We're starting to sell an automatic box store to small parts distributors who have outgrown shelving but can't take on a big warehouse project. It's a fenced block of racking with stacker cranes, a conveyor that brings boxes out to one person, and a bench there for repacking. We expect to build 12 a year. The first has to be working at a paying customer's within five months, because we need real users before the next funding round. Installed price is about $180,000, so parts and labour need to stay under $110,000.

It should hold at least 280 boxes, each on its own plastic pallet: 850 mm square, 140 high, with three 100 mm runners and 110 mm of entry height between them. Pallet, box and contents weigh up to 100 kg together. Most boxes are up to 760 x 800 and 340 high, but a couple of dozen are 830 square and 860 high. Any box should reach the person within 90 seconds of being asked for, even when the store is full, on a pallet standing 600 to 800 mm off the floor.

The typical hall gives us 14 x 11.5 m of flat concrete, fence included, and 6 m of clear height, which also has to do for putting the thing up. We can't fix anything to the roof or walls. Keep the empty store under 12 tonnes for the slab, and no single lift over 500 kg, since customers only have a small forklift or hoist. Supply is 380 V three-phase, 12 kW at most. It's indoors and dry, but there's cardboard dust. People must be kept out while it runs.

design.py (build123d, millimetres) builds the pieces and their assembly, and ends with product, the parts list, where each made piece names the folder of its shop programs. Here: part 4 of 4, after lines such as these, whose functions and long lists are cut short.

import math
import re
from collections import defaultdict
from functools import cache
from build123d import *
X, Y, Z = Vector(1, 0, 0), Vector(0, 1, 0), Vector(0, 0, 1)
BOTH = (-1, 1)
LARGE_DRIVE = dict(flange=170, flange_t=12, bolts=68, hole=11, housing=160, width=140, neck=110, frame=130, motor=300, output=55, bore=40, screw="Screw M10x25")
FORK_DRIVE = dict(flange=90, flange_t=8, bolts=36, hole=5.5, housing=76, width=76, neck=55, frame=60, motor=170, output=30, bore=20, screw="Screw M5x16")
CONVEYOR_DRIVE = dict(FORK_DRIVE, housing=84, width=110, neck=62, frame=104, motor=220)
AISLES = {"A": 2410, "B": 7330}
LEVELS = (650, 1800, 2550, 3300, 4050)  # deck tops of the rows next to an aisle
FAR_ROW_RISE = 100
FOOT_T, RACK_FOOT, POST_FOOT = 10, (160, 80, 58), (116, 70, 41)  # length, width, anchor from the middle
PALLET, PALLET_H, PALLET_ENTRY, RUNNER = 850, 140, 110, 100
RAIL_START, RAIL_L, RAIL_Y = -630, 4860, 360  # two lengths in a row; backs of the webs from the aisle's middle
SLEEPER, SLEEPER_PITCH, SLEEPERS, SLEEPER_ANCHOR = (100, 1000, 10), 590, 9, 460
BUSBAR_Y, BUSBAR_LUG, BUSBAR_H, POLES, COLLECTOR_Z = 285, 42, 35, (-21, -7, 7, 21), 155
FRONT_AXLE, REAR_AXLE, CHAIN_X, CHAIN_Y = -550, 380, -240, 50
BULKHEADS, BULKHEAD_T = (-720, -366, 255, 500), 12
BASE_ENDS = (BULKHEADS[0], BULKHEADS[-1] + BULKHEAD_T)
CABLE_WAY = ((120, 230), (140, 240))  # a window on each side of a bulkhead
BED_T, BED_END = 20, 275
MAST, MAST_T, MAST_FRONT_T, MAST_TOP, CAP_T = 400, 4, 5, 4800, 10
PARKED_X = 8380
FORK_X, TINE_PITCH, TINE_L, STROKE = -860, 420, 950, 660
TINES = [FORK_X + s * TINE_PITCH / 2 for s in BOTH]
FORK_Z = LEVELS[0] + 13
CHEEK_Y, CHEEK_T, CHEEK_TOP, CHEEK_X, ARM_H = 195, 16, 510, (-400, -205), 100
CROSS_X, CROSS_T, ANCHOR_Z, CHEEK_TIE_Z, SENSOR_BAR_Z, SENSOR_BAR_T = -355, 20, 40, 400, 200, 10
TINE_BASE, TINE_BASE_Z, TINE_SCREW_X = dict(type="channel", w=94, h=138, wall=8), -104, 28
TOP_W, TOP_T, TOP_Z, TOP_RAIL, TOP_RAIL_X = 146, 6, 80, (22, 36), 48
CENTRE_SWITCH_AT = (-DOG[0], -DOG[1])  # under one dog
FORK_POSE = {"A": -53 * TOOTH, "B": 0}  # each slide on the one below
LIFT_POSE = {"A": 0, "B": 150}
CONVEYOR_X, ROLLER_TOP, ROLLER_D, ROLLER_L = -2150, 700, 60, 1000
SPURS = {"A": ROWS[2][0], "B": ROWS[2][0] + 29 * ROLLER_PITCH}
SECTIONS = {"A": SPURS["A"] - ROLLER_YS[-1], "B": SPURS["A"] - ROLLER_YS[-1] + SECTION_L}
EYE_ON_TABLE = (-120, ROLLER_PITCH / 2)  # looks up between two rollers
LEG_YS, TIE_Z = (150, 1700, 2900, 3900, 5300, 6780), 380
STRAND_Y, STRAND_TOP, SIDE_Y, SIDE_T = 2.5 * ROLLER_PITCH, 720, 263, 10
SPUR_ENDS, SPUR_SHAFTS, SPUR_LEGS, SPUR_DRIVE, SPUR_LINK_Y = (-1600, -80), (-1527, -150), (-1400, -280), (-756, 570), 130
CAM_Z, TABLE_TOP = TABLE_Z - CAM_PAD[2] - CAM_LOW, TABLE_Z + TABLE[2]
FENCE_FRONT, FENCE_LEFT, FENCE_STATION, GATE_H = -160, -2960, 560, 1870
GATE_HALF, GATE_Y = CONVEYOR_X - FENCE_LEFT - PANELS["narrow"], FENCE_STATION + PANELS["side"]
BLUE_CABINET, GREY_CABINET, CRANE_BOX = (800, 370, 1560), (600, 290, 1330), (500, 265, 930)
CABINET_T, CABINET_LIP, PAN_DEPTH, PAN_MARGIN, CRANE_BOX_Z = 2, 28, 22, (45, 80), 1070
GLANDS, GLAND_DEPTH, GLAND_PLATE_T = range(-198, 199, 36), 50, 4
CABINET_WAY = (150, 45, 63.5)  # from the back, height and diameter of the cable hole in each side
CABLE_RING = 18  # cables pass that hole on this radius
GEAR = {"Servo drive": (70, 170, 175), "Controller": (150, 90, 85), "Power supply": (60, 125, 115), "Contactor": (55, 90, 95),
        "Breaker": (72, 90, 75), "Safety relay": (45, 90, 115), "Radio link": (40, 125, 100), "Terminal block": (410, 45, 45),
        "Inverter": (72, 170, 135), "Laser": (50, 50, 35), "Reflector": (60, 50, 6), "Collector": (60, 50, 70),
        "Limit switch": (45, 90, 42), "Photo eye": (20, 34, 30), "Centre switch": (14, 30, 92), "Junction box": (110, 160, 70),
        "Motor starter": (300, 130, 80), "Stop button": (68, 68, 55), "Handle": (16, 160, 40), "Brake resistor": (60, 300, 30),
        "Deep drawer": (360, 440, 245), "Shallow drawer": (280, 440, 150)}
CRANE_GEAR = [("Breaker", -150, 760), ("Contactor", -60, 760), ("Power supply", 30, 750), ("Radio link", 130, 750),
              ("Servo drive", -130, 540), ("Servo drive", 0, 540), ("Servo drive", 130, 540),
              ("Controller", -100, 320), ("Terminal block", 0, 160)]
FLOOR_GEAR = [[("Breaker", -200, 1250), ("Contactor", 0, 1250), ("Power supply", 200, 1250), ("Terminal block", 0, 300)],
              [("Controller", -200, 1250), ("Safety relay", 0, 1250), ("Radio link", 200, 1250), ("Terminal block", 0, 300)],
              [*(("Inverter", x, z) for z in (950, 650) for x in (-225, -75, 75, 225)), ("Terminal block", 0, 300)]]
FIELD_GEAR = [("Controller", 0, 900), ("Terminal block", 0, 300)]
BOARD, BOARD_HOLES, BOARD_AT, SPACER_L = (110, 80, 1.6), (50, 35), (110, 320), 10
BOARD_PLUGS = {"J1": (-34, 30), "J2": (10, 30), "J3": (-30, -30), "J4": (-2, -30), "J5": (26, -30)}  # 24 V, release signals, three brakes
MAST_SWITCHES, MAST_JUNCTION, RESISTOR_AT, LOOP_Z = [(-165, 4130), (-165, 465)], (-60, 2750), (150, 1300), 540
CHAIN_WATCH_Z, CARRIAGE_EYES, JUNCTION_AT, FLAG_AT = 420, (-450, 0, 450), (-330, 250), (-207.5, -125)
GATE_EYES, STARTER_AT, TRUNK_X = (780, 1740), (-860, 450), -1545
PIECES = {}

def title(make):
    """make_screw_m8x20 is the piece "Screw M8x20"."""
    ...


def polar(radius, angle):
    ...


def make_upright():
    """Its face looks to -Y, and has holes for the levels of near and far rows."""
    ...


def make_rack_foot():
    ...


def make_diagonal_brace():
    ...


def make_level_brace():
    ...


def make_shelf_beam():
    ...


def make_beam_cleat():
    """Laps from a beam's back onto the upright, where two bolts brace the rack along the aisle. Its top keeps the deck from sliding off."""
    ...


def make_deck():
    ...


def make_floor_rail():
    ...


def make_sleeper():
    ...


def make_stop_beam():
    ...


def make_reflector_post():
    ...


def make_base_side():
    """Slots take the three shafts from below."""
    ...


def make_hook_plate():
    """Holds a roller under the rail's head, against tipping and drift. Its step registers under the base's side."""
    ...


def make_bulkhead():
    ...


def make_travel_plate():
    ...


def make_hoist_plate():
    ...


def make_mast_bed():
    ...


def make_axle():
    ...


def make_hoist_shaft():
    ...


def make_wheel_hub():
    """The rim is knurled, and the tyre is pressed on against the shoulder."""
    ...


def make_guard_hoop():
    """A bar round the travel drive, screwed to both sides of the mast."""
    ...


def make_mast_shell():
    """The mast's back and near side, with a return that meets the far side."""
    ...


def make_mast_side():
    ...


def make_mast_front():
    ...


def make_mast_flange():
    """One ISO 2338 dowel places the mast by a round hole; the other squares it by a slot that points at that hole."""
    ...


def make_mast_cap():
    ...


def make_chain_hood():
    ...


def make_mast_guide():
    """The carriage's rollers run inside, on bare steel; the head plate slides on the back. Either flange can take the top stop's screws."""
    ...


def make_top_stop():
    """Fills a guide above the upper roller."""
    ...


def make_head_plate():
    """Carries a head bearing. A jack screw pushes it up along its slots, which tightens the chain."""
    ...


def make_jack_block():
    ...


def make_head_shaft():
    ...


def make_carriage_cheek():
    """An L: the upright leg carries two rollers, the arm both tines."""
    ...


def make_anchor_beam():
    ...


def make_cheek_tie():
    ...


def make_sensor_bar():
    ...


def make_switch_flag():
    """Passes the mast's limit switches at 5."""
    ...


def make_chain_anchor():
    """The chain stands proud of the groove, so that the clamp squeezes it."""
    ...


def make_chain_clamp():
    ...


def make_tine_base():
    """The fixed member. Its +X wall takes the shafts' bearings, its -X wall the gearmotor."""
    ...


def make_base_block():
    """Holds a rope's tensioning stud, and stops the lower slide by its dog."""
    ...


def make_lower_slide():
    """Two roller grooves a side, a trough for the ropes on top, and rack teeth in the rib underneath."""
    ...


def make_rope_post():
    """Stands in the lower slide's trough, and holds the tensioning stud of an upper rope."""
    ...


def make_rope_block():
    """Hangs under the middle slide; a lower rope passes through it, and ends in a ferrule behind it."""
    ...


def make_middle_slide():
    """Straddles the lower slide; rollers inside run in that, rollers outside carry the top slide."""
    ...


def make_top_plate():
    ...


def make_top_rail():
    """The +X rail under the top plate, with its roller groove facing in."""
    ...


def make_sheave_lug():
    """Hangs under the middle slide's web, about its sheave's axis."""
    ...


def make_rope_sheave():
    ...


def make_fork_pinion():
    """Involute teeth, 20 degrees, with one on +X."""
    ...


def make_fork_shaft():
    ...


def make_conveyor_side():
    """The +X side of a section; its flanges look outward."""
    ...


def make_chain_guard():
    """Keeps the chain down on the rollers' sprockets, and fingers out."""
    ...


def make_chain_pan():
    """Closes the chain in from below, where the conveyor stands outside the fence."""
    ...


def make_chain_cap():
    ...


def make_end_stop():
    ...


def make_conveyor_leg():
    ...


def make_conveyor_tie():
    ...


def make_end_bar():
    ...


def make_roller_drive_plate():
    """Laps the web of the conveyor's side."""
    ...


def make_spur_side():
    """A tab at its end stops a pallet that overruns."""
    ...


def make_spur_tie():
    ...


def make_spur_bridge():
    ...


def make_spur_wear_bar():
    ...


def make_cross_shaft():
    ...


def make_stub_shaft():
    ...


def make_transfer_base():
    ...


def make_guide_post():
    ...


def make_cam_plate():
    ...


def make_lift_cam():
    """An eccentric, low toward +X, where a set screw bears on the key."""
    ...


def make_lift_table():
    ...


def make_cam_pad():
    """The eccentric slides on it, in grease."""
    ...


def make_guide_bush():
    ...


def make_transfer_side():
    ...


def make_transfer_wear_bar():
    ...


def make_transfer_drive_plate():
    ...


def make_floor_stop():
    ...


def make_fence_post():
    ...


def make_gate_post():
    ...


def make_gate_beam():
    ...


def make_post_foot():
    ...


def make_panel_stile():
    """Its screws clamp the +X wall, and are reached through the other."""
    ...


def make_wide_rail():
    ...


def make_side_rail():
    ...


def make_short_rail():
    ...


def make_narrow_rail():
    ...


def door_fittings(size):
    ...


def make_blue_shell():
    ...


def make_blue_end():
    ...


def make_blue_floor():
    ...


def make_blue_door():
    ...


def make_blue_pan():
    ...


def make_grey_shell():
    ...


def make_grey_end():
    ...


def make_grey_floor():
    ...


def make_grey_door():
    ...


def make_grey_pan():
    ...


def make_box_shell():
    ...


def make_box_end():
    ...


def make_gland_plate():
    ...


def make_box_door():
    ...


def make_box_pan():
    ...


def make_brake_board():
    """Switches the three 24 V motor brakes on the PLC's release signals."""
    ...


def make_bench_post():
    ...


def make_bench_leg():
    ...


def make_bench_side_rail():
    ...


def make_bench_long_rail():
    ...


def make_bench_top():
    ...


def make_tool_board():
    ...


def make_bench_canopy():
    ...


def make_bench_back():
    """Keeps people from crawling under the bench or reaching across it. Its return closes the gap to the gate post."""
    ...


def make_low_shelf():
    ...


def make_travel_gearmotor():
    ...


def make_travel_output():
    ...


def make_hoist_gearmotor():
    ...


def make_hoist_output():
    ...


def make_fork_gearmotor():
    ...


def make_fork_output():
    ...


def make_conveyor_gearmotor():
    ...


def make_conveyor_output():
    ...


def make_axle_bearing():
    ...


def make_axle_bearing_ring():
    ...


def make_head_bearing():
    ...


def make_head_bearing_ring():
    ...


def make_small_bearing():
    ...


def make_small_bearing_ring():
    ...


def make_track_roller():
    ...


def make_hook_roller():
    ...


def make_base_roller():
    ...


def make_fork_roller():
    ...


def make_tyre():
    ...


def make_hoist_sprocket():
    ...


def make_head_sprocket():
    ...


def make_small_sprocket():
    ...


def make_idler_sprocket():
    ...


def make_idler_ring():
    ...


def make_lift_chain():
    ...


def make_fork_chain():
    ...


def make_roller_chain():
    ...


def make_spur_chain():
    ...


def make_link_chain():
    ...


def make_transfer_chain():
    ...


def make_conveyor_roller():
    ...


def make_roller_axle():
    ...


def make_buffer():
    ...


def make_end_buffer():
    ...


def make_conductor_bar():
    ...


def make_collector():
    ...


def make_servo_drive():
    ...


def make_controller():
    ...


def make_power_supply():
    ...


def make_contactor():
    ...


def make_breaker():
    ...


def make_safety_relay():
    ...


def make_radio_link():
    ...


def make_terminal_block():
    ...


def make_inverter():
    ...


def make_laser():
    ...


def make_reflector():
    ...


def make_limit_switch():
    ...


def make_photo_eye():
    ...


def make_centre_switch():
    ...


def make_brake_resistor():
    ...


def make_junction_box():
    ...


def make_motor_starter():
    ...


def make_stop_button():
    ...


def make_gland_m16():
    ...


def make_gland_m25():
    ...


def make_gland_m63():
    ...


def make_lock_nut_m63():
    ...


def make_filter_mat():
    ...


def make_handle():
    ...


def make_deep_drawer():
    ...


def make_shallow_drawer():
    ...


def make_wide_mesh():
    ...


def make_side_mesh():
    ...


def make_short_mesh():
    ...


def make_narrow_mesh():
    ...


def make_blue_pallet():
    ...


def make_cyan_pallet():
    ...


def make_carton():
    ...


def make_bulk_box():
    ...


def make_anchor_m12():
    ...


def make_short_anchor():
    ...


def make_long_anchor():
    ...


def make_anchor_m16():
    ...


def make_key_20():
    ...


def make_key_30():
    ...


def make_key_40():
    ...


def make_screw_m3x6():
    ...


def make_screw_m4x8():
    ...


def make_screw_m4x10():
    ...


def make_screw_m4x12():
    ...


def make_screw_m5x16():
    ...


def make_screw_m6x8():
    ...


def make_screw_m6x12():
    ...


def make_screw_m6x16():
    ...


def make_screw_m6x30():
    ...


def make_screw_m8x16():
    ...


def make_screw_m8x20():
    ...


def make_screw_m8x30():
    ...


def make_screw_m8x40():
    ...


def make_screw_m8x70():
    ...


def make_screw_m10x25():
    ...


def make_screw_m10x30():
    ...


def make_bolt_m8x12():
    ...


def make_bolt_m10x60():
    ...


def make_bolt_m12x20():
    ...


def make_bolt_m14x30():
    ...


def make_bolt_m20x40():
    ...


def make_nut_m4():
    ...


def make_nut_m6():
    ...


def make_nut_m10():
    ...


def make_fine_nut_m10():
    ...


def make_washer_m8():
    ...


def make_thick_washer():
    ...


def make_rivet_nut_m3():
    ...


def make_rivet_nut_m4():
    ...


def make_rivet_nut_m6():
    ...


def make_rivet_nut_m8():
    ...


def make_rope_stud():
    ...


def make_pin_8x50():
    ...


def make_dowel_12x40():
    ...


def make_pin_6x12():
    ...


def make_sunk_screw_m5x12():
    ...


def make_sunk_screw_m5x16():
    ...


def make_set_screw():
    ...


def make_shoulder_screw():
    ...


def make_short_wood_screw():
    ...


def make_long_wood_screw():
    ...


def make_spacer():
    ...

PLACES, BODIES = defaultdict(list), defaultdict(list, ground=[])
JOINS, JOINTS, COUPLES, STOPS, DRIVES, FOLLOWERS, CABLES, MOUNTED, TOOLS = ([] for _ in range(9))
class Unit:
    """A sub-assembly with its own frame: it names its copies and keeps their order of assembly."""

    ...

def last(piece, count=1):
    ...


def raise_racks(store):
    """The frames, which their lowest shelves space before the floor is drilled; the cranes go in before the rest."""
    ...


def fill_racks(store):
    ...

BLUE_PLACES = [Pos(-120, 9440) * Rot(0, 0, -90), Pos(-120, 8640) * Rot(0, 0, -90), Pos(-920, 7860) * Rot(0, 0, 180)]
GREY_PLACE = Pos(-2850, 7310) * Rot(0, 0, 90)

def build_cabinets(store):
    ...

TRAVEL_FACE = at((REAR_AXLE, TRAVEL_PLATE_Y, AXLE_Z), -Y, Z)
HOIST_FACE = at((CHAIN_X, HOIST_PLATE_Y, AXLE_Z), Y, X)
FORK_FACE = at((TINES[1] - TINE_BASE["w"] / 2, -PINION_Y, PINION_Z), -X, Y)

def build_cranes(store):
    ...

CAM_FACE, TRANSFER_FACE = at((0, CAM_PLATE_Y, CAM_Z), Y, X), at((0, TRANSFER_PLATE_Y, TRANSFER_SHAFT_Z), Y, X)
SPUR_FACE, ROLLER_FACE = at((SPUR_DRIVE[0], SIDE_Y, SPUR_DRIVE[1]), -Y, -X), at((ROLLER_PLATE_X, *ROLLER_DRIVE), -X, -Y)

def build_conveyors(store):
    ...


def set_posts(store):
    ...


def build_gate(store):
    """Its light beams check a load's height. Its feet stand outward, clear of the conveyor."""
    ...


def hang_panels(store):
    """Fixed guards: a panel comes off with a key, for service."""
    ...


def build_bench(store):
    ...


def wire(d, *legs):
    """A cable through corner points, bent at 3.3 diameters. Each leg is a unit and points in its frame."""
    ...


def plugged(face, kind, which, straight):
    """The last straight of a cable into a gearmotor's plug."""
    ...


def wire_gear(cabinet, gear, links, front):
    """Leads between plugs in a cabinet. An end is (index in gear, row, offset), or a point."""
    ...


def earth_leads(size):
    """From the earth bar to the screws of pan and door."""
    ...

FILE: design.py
def wire_box(box):
    breaker, contactor, supply, radio, *drives, controller, terminals = range(len(CRANE_GEAR))
    board = {name: Vector(BOARD_AT[0] + x, -PAN_DEPTH - SPACER_L - BOARD[2], BOARD_AT[1] + y) for name, (x, y) in BOARD_PLUGS.items()}
    button = Vector(0, -CRANE_BOX[1] - CABINET_T, door_fittings(CRANE_BOX)[-1][2])
    links = [(6, (terminals, 1, -175), (breaker, 0, -20)), (6, (breaker, 0, 0), (contactor, 1, 0)), (4, (breaker, 0, 20), (supply, 1, 0)),
             (4, (supply, -1, -15), (controller, 1, 40)), (4, (supply, -1, 15), board["J1"]), (4, (supply, -1, 0), (radio, -1, -6)),
             (4, (radio, -1, 6), (controller, 1, 60)), (4, (controller, -1, 0), (terminals, 1, -60)), (4, button, (contactor, 1, 15)),
             (4, button, (supply, -1, 8))]
    for k, servo in enumerate(drives):
        links += [(6, (contactor, -1, 14 * (k - 1)), (servo, 1, -15)), (6, (servo, -1, -20), (terminals, 1, 130 * k - 150)),
                  (4, (servo, -1, 0), (terminals, 1, 130 * k - 130)), (4, (servo, 1, 15), (controller, 1, 20 * k - 40)),
                  (3, (controller, -1, 20 * k + 20), board["J2"] + X * 3.81 * k), (4, board[f"J{k + 3}"], (terminals, 1, 145 + 12 * k))]
    wire_gear(box, CRANE_GEAR, earth_leads(CRANE_BOX) + links, 230)

def wire_crane(crane, carriage, box):
    wire_box(box)
    x, side, (way_y, way_z) = MAST / 2 + GLAND_DEPTH, MAST / 2, CABLE_WAY
    terminals = CRANE_BOX_Z + CRANE_GEAR[-1][2] - GEAR["Terminal block"][1] / 2

    def drop(gland, z=850):
        return (x, GLANDS[gland], terminals), (x, GLANDS[gland], z)

    def into_base(gland):
        y, z = 10 * gland + 35 - way_y[1], way_z[1] - 12
        return *drop(gland, 700), (BED_END + 12, y, 560), (BED_END + 12, y, z), (100 - 30 * gland, y, z)

    for gland, (switch_x, z) in enumerate(MAST_SWITCHES):
        run = into_base(gland)
        wire(5, (crane, *run, (run[-1][0], -70, 260), (run[-1][0], -70, 370), (switch_x, -170, 400), (switch_x, -170, z), (switch_x, -side, z)))
    for gland, s in zip((2, 3), BOTH):
        y, eye = s * (CHAIN_Y + 35), -side - 15
        wire(5, (crane, *into_base(gland), (-100, y, 270), (-305, y, 270), (-305, y, CHAIN_WATCH_Z), (eye, y, CHAIN_WATCH_Z), (eye, s * (CHAIN_Y + 10), CHAIN_WATCH_Z)))
    *run, (_, y, z) = into_base(4)
    wire(6, (crane, *run, (BASE_ENDS[0] - 22, y, z), (BASE_ENDS[0] - 22, -GEAR["Laser"][0] / 2, z)))
    for which, d in ((1, 11), (-1, 7)):
        wire(d, (crane, *drop(5 + (which < 0), 950), *plugged(TRAVEL_FACE, LARGE_DRIVE, which, 120)))
        corner, end = plugged(HOIST_FACE, LARGE_DRIVE, which, 122 + 12 * which)
        wire(d, (crane, *drop(8 + (which > 0)), (corner.X, corner.Y, 560), corner, end))
    wire(7, (crane, *drop(10, 1010), (side + 15, side + 15, 1010), (RESISTOR_AT[0] + 22, side + 15, 1010),
             (RESISTOR_AT[0] + 22, side + 15, RESISTOR_AT[1] - GEAR["Brake resistor"][1] / 2)))
    feed = (BULKHEADS[2] + 60, BUSBAR_Y)
    wire(13, (crane, *drop(7), (345, 120, 560), (345, 120, 400), (*feed, 330), (*feed, COLLECTOR_Z + GEAR["Collector"][1] / 2)))

    # One hybrid cable runs up the mast, and hangs from there in a loop to the carriage. Without its energy chain
    (mast_x, mast_z), (lift_x, lift_z), (width, height, _), y = MAST_JUNCTION, JUNCTION_AT, GEAR["Junction box"], side + 45
    wire(14, (crane, *drop(11, 960), (side, y - 25, 880), (80, y - 25, 880), (80, y - 25, mast_z), (mast_x + width / 2, y - 25, mast_z)))
    under = lift_z - height / 2
    radius, low = (mast_x - lift_x) / 2, LOOP_Z + (carriage.frame.position.Z - FORK_Z) / 2
    loop = [(crane, (mast_x, y, mast_z - height / 2), -Z), (crane, (mast_x, y, low), -Z), (crane, (mast_x - radius, y, low - radius), -X),
            (crane, (lift_x, y, low), Z), (carriage, (lift_x, y, under), Z)]
    CABLES.append({"d": 14, "finish": "black rubber", "through": [[unit.body, unit.point(p), unit.way(v)] for unit, p, v in loop]})

    def down(lane, z):
        return (lift_x - 40, y + 12 * lane, under), (lift_x - 40, y + 12 * lane, z)

    for which, d in ((1, 8), (-1, 6)):
        corner, end = plugged(FORK_FACE, FORK_DRIVE, which, 80)
        lane = y + 12 * which
        wire(d, (carriage, *down(which, -150), (end.X, lane, -150), (end.X, lane, -80 - 5 * which), (end.X, 160, -80 - 5 * which), corner, end))
    for s, tine_x in zip(BOTH, TINES):
        switch, lane = (tine_x + s * CENTRE_SWITCH_AT[0], s * CENTRE_SWITCH_AT[1]), y + 24 * s
        wire(4, (carriage, *down(2 * s, -90), (-500, lane, -90), (-500, switch[1], -90), (-500, switch[1], -130), (*switch, -130),
                 (*switch, TINE_BASE_Z + TINE_BASE["wall"])))
    for k, eye_y in enumerate(CARRIAGE_EYES):
        eye_x, z, s = CHEEK_X[0] - 20, SENSOR_BAR_Z + 70 - 10 * k, math.copysign(1, y - eye_y)
        wire(4, (carriage, (lift_x - width / 2, y, z), (eye_x, y, z), (eye_x, eye_y + 35 * s, z), (eye_x, eye_y + 35 * s, SENSOR_BAR_Z), (eye_x, eye_y + 10 * s, SENSOR_BAR_Z)))


def wire_floor(store):
    """Cables pass from cabinet to cabinet, then lie on the floor beside the conveyor."""
    cabinets = [store.part("", place) for place in (*BLUE_PLACES, GREY_PLACE)]
    for cabinet, gear in zip(cabinets, (*FLOOR_GEAR, FIELD_GEAR)):
        size = GREY_CABINET if gear is FIELD_GEAR else BLUE_CABINET
        links = [(6, (k, -(name != "Breaker"), 0), (-1, 1, 40 * k - 150)) for k, (name, _, _) in enumerate(gear[:-1])] + earth_leads(size)
        wire_gear(cabinet, gear, [*links, (4, Vector(0, -size[1] - CABINET_T, door_fittings(size)[-1][2]), (-1, 1, 170))], 200)
    way_y, way_z, floor = -CABINET_WAY[0], CABINET_WAY[1], 8

    def tail(cabinet, lane):
        """From a cabinet's terminals down into line with its cable holes."""
        x, (y, z) = 40 * lane - 100, polar(CABLE_RING, lane * math.pi / 3)
        return [cabinet.point(p) for p in ((x, -50, FIELD_GEAR[-1][2] - GEAR["Terminal block"][1] / 2), (x, -50, 220), (x, way_y + y, 150), (x, way_y + y, way_z + z))]

    def to_floor(first, lane):
        run, x = tail(cabinets[first], lane), TRUNK_X + 16 * lane
        _, y, z = tail(cabinets[2], lane)[-1]
        run += [(run[-1][0], y, z)] * (first < 2)
        return run + [(x, y, z), (x, y - 100, z), (x, y - 250, floor)], x

    inlet = tail(cabinets[0], 0)
    wire(16, (store, *inlet, (inlet[-1][0], BLUE_PLACES[0].position.Y + BLUE_CABINET[0] / 2 + 16, inlet[-1][2])))
    wire(12, (store, *tail(cabinets[0], 5), *tail(cabinets[1], 5)[::-1]))
    a, b = tail(cabinets[1], 5), tail(cabinets[2], 5)
    wire(12, (store, *a, (a[-1][0], *b[-1][1:]), *b[::-1]))
    run, x = to_floor(1, 0)
    field = tail(cabinets[3], 0)
    wire(12, (store, *run, (x, 7670, floor), (field[-1][0], 7670, field[-1][2]), *field[::-1]))
    for k, tag in enumerate(AISLES):
        (run, x), y = to_floor(0, 2 + 2 * k), AISLES[tag] + BUSBAR_Y
        wire(14, (store, *run, (x, y, floor), (RAIL_START - 150, y, floor), (RAIL_START, y, SLEEPER[2] + 12)))
        (run, x), spur = to_floor(2, 1 + 2 * k), store.part("", Pos(0, SPURS[tag]))
        y, z = -SIDE_Y - 70, STARTER_AT[1] - GEAR["Motor starter"][1] / 2
        wire(14, (store, *run), (spur, (x, -200, floor), (-760, -200, floor), (-760, y, floor), (-760, y, z)))
        motors = [SPUR_FACE, Pos(CONVEYOR_X, 0) * CAM_FACE, Pos(CONVEYOR_X, 0) * TRANSFER_FACE, Pos(CONVEYOR_X, SECTIONS[tag] - SPURS[tag]) * ROLLER_FACE]
        for n, face in enumerate(motors):
            (corner, end), x, low = plugged(face, CONVEYOR_DRIVE, 1, 70), -900 - 25 * n, 150 + 20 * n
            carrier = spur.part("", body=f"transfer lift {tag}") if n == 2 else spur
            wire(9, (spur, (x, y, z), (x, y, low), (corner.X, y, low), (corner.X, corner.Y, low)), (carrier, corner, end))
        eye = GEAR["Photo eye"][0] / 2
        eyes = [(spur, SPUR_LEGS[1] - eye, 0, TIE_Z + 35, -1), (spur, CONVEYOR_X + GEAR["Photo eye"][1] / 2, 0, FOOT_T + 20, 1),
                (spur.part("", body=f"transfer lift {tag}"), CONVEYOR_X + EYE_ON_TABLE[0] + eye, EYE_ON_TABLE[1], TABLE_TOP + 20, 1)]
        for n, (carrier, eye_x, eye_y, eye_z, s) in enumerate(eyes):
            x, turn, low = -800 - 20 * n, eye_x + 420 * s, 90 + 10 * n
            wire(5, (spur, (x, y, z), (x, y, low), (turn, y, low), (turn, eye_y, low)), (carrier, (turn, eye_y, eye_z), (eye_x, eye_y, eye_z)))
    for lane, (s, z) in enumerate(((s, z) for s in BOTH for z in GATE_EYES), 1):
        run, x, y = tail(cabinets[3], lane), CONVEYOR_X + s * (GATE_HALF - 5), GATE_Y + 70 + 7 * lane
        beside = FENCE_LEFT + 100 + 7 * lane
        wire(5, (store, *run, (run[-1][0], 6960, run[-1][2]), (beside, 6860, 3), (beside, y, 3), (x, y, 3), (x, y, 100), (x, GATE_Y + 35, z),
                 (x - 35 * s, GATE_Y + 35, z), (x - 35 * s, GATE_Y + 10, z)))


# ======================================================================== The store
PICK_X, PUT_X = -550, 4520
PUT_Z = LEVELS[-1] + FAR_ROW_RISE + PALLET_ENTRY - TOP_Z - TOP_T - FORK_Z - LIFT_POSE["B"]
SHOW = [{"move": {"fork A": -FORK_POSE["A"], "conveyor A": 360, "conveyor B": 360}, "seconds": 1},
        {"move": {"travel A": PICK_X - FORK_X - PARKED_X, "lift A": STRAND_TOP - LEVELS[0], "travel B": PUT_X - FORK_X - PARKED_X, "lift B": PUT_Z + 40,
                  "spur A": 720, "spur B": 720}, "seconds": 2.5},
        {"move": {"fork A": STROKE / 2 - FORK_POSE["A"], "fork B": STROKE}, "seconds": 1.2},
        {"move": {"lift B": PUT_Z}, "seconds": 0.4},
        {"move": {"fork B": 0, "load": 3 * STROKE}, "seconds": 1.2}]


def copies(make):
    """All copies of a piece, sharing its one solid."""
    return [Part(make().wrapped.Moved(place.wrapped)) for place in PLACES[title(make)]]


if __name__ == "__main__":
    store = Unit("store")
    for build in (raise_racks, build_cranes, fill_racks, set_posts, build_conveyors, build_gate, build_cabinets, build_bench, hang_panels, wire_floor):
        build(store)

    assembly = Compound(children=[
        *copies(make_upright),  # Upright
        *copies(make_rack_foot),  # Rack foot
        *copies(make_diagonal_brace),  # Diagonal brace
        *copies(make_level_brace),  # Level brace
        *copies(make_shelf_beam),  # Shelf beam
        *copies(make_beam_cleat),  # Beam cleat
        *copies(make_deck),  # Deck
        *copies(make_floor_rail),  # Floor rail
        *copies(make_sleeper),  # Sleeper
        *copies(make_stop_beam),  # Stop beam
        *copies(make_reflector_post),  # Reflector post
        *copies(make_base_side),  # Base side
        *copies(make_hook_plate),  # Hook plate
        *copies(make_bulkhead),  # Bulkhead
        *copies(make_travel_plate),  # Travel plate
        *copies(make_hoist_plate),  # Hoist plate
        *copies(make_mast_bed),  # Mast bed
        *copies(make_axle),  # Axle
        *copies(make_hoist_shaft),  # Hoist shaft
        *copies(make_wheel_hub),  # Wheel hub
        *copies(make_guard_hoop),  # Guard hoop
        *copies(make_mast_shell),  # Mast shell
        *copies(make_mast_side),  # Mast side
        *copies(make_mast_front),  # Mast front
        *copies(make_mast_flange),  # Mast flange
        *copies(make_mast_cap),  # Mast cap
        *copies(make_chain_hood),  # Chain hood
        *copies(make_mast_guide),  # Mast guide
        *copies(make_top_stop),  # Top stop
        *copies(make_head_plate),  # Head plate
        *copies(make_jack_block),  # Jack block
        *copies(make_head_shaft),  # Head shaft
        *copies(make_carriage_cheek),  # Carriage cheek
        *copies(make_anchor_beam),  # Anchor beam
        *copies(make_cheek_tie),  # Cheek tie
        *copies(make_sensor_bar),  # Sensor bar
        *copies(make_switch_flag),  # Switch flag
        *copies(make_chain_anchor),  # Chain anchor
        *copies(make_chain_clamp),  # Chain clamp
        *copies(make_tine_base),  # Tine base
        *copies(make_base_block),  # Base block
        *copies(make_lower_slide),  # Lower slide
        *copies(make_rope_post),  # Rope post
        *copies(make_rope_block),  # Rope block
        *copies(make_middle_slide),  # Middle slide
        *copies(make_top_plate),  # Top plate
        *copies(make_top_rail),  # Top rail
        *copies(make_sheave_lug),  # Sheave lug
        *copies(make_rope_sheave),  # Rope sheave
        *copies(make_fork_pinion),  # Fork pinion
        *copies(make_fork_shaft),  # Fork shaft
        *copies(make_conveyor_side),  # Conveyor side
        *copies(make_chain_guard),  # Chain guard
        *copies(make_chain_pan),  # Chain pan
        *copies(make_chain_cap),  # Chain cap
        *copies(make_end_stop),  # End stop
        *copies(make_conveyor_leg),  # Conveyor leg
        *copies(make_conveyor_tie),  # Conveyor tie
        *copies(make_end_bar),  # End bar
        *copies(make_roller_drive_plate),  # Roller drive plate
        *copies(make_spur_side),  # Spur side
        *copies(make_spur_tie),  # Spur tie
        *copies(make_spur_bridge),  # Spur bridge
        *copies(make_spur_wear_bar),  # Spur wear bar
        *copies(make_cross_shaft),  # Cross shaft
        *copies(make_stub_shaft),  # Stub shaft
        *copies(make_transfer_base),  # Transfer base
        *copies(make_guide_post),  # Guide post
        *copies(make_cam_plate),  # Cam plate
        *copies(make_lift_cam),  # Lift cam
        *copies(make_lift_table),  # Lift table
        *copies(make_cam_pad),  # Cam pad
        *copies(make_guide_bush),  # Guide bush
        *copies(make_transfer_side),  # Transfer side
        *copies(make_transfer_wear_bar),  # Transfer wear bar
        *copies(make_transfer_drive_plate),  # Transfer drive plate
        *copies(make_floor_stop),  # Floor stop
        *copies(make_fence_post),  # Fence post
        *copies(make_gate_post),  # Gate post
        *copies(make_gate_beam),  # Gate beam
        *copies(make_post_foot),  # Post foot
        *copies(make_panel_stile),  # Panel stile
        *copies(make_wide_rail),  # Wide rail
        *copies(make_side_rail),  # Side rail
        *copies(make_short_rail),  # Short rail
        *copies(make_narrow_rail),  # Narrow rail
        *copies(make_blue_shell),  # Blue shell
        *copies(make_blue_end),  # Blue end
        *copies(make_blue_floor),  # Blue floor
        *copies(make_blue_door),  # Blue door
        *copies(make_blue_pan),  # Blue pan
        *copies(make_grey_shell),  # Grey shell
        *copies(make_grey_end),  # Grey end
        *copies(make_grey_floor),  # Grey floor
        *copies(make_grey_door),  # Grey door
        *copies(make_grey_pan),  # Grey pan
        *copies(make_box_shell),  # Box shell
        *copies(make_box_end),  # Box end
        *copies(make_gland_plate),  # Gland plate
        *copies(make_box_door),  # Box door
        *copies(make_box_pan),  # Box pan
        *copies(make_brake_board),  # Brake board
        *copies(make_bench_post),  # Bench post
        *copies(make_bench_leg),  # Bench leg
        *copies(make_bench_side_rail),  # Bench side rail
        *copies(make_bench_long_rail),  # Bench long rail
        *copies(make_bench_top),  # Bench top
        *copies(make_tool_board),  # Tool board
        *copies(make_bench_canopy),  # Bench canopy
        *copies(make_bench_back),  # Bench back
        *copies(make_low_shelf),  # Low shelf
        *copies(make_travel_gearmotor),  # Travel gearmotor
        *copies(make_travel_output),  # Travel output
        *copies(make_hoist_gearmotor),  # Hoist gearmotor
        *copies(make_hoist_output),  # Hoist output
        *copies(make_fork_gearmotor),  # Fork gearmotor
        *copies(make_fork_output),  # Fork output
        *copies(make_conveyor_gearmotor),  # Conveyor gearmotor
        *copies(make_conveyor_output),  # Conveyor output
        *copies(make_axle_bearing),  # Axle bearing
        *copies(make_axle_bearing_ring),  # Axle bearing ring
        *copies(make_head_bearing),  # Head bearing
        *copies(make_head_bearing_ring),  # Head bearing ring
        *copies(make_small_bearing),  # Small bearing
        *copies(make_small_bearing_ring),  # Small bearing ring
        *copies(make_track_roller),  # Track roller
        *copies(make_hook_roller),  # Hook roller
        *copies(make_base_roller),  # Base roller
        *copies(make_fork_roller),  # Fork roller
        *copies(make_tyre),  # Tyre
        *copies(make_hoist_sprocket),  # Hoist sprocket
        *copies(make_head_sprocket),  # Head sprocket
        *copies(make_small_sprocket),  # Small sprocket
        *copies(make_idler_sprocket),  # Idler sprocket
        *copies(make_idler_ring),  # Idler ring
        *copies(make_lift_chain),  # Lift chain
        *copies(make_fork_chain),  # Fork chain
        *copies(make_roller_chain),  # Roller chain
        *copies(make_spur_chain),  # Spur chain
        *copies(make_link_chain),  # Link chain
        *copies(make_transfer_chain),  # Transfer chain
        *copies(make_conveyor_roller),  # Conveyor roller
        *copies(make_roller_axle),  # Roller axle
        *copies(make_buffer),  # Buffer
        *copies(make_end_buffer),  # End buffer
        *copies(make_conductor_bar),  # Conductor bar
        *copies(make_collector),  # Collector
        *copies(make_servo_drive),  # Servo drive
        *copies(make_controller),  # Controller
        *copies(make_power_supply),  # Power supply
        *copies(make_contactor),  # Contactor
        *copies(make_breaker),  # Breaker
        *copies(make_safety_relay),  # Safety relay
        *copies(make_radio_link),  # Radio link
        *copies(make_terminal_block),  # Terminal block
        *copies(make_inverter),  # Inverter
        *copies(make_laser),  # Laser
        *copies(make_reflector),  # Reflector
        *copies(make_limit_switch),  # Limit switch
        *copies(make_photo_eye),  # Photo eye
        *copies(make_centre_switch),  # Centre switch
        *copies(make_brake_resistor),  # Brake resistor
        *copies(make_junction_box),  # Junction box
        *copies(make_motor_starter),  # Motor starter
        *copies(make_stop_button),  # Stop button
        *copies(make_gland_m16),  # Gland M16
        *copies(make_gland_m25),  # Gland M25
        *copies(make_gland_m63),  # Gland M63
        *copies(make_lock_nut_m63),  # Lock nut M63
        *copies(make_filter_mat),  # Filter mat
        *copies(make_handle),  # Handle
        *copies(make_deep_drawer),  # Deep drawer
        *copies(make_shallow_drawer),  # Shallow drawer
        *copies(make_wide_mesh),  # Wide mesh
        *copies(make_side_mesh),  # Side mesh
        *copies(make_short_mesh),  # Short mesh
        *copies(make_narrow_mesh),  # Narrow mesh
        *copies(make_blue_pallet),  # Blue pallet
        *copies(make_cyan_pallet),  # Cyan pallet
        *copies(make_carton),  # Carton
        *copies(make_bulk_box),  # Bulk box
        *copies(make_anchor_m12),  # Anchor M12
        *copies(make_short_anchor),  # Short anchor
        *copies(make_long_anchor),  # Long anchor
        *copies(make_anchor_m16),  # Anchor M16
        *copies(make_key_20),  # Key 20
        *copies(make_key_30),  # Key 30
        *copies(make_key_40),  # Key 40
        *copies(make_screw_m3x6),  # Screw M3x6
        *copies(make_screw_m4x8),  # Screw M4x8
        *copies(make_screw_m4x10),  # Screw M4x10
        *copies(make_screw_m4x12),  # Screw M4x12
        *copies(make_screw_m5x16),  # Screw M5x16
        *copies(make_screw_m6x8),  # Screw M6x8
        *copies(make_screw_m6x12),  # Screw M6x12
        *copies(make_screw_m6x16),  # Screw M6x16
        *copies(make_screw_m6x30),  # Screw M6x30
        *copies(make_screw_m8x16),  # Screw M8x16
        *copies(make_screw_m8x20),  # Screw M8x20
        *copies(make_screw_m8x30),  # Screw M8x30
        *copies(make_screw_m8x40),  # Screw M8x40
        *copies(make_screw_m8x70),  # Screw M8x70
        *copies(make_screw_m10x25),  # Screw M10x25
        *copies(make_screw_m10x30),  # Screw M10x30
        *copies(make_bolt_m8x12),  # Bolt M8x12
        *copies(make_bolt_m10x60),  # Bolt M10x60
        *copies(make_bolt_m12x20),  # Bolt M12x20
        *copies(make_bolt_m14x30),  # Bolt M14x30
        *copies(make_bolt_m20x40),  # Bolt M20x40
        *copies(make_nut_m4),  # Nut M4
        *copies(make_nut_m6),  # Nut M6
        *copies(make_nut_m10),  # Nut M10
        *copies(make_fine_nut_m10),  # Fine nut M10
        *copies(make_washer_m8),  # Washer M8
        *copies(make_thick_washer),  # Thick washer
        *copies(make_rivet_nut_m3),  # Rivet nut M3
        *copies(make_rivet_nut_m4),  # Rivet nut M4
        *copies(make_rivet_nut_m6),  # Rivet nut M6
        *copies(make_rivet_nut_m8),  # Rivet nut M8
        *copies(make_rope_stud),  # Rope stud
        *copies(make_pin_8x50),  # Pin 8x50
        *copies(make_dowel_12x40),  # Dowel 12x40
        *copies(make_pin_6x12),  # Pin 6x12
        *copies(make_sunk_screw_m5x12),  # Sunk screw M5x12
        *copies(make_sunk_screw_m5x16),  # Sunk screw M5x16
        *copies(make_set_screw),  # Set screw
        *copies(make_shoulder_screw),  # Shoulder screw
        *copies(make_short_wood_screw),  # Short wood screw
        *copies(make_long_wood_screw),  # Long wood screw
        *copies(make_spacer),  # Spacer
    ])

    product = {
        "name": "Box stacker-crane store",
        "yearly": 12,
        "pieces": PIECES,
        "bodies": BODIES,
        # Screws and studs on cranes and conveyors go in with thread locker, and the rope posts with retaining compound
        "joins": JOINS,
        "joints": JOINTS,
        "stops": STOPS,
        "couples": COUPLES,
        "followers": FOLLOWERS,
        "drives": DRIVES,
        "tools": TOOLS,
        # Rails
        #   380 V 3 phases 32 A: mains, cabinet 1's breaker and contactor, then the inverters and both conductor bars.
        #   380 V 32 A on each crane: collector, 13 mm cable, breaker, contactor, three servo drives (9 A, 25 A peak).
        #   24 V 10 A: one power supply in cabinet 1, and one on each crane, for PLCs, radio links, sensors and brakes.
        #   Each branch has its fuse in the terminal strip; earth runs from the strip's bar to a screw on each pan and door, and in each motor's cable.
        # Crane
        #   Travel and hoist motors (3.5 and 5 A) with their brakes (0.5 A): drives 1 and 2, brake board J3 and J4, 11 mm cables.
        #   Their encoders: the same drives, 7 mm cables.
        #   Braking resistor on the mast, for the 1.5 kW of lowering: drive 2, 7 mm cable.
        #   Fork motor (1.2 A), brake and encoder: drive 3 and J5, by the 14 mm hybrid cable, two junction boxes, 8 and 6 mm cables.
        #   Centre switches and load eyes: PLC inputs, by the hybrid cable and 4 mm cables.
        #   Lift limit switches, chain eyes and laser: PLC inputs, 5 and 6 mm cables.
        # Floor
        #   Eight conveyor motors (1.1 A) with their brakes and encoders: one inverter each, by a 14 mm trunk, a field distributor and a 9 mm cable.
        #   Eyes on each spur, transfer table and eccentric: PLC inputs, by the same trunk and 5 mm cables.
        #   Size gate's eyes: the grey cabinet's PLC, 5 mm cables.
        #   Stop buttons: on a crane, in its contactor's coil circuit; on the cabinets, through the safety relay to the main contactor.
        "cables": CABLES,
        "order": store.steps,
        "show": SHOW,
        "carries": [{"on": last("Deck"), "newtons": 2000}, {"on": ["Top plate-1", "Top plate-2"], "newtons": 1000}],
        # The mass is an estimate: racks 6.5 t, cranes 2 t, rails 0.6 t, conveyors 0.8 t, fence 0.5 t, cabinets and bench 0.4 t.
        "spec": {"grams": 10_800_000, "volts": 380, "watts": 12000},
        "stands": False,
        "mounted": MOUNTED,
    }
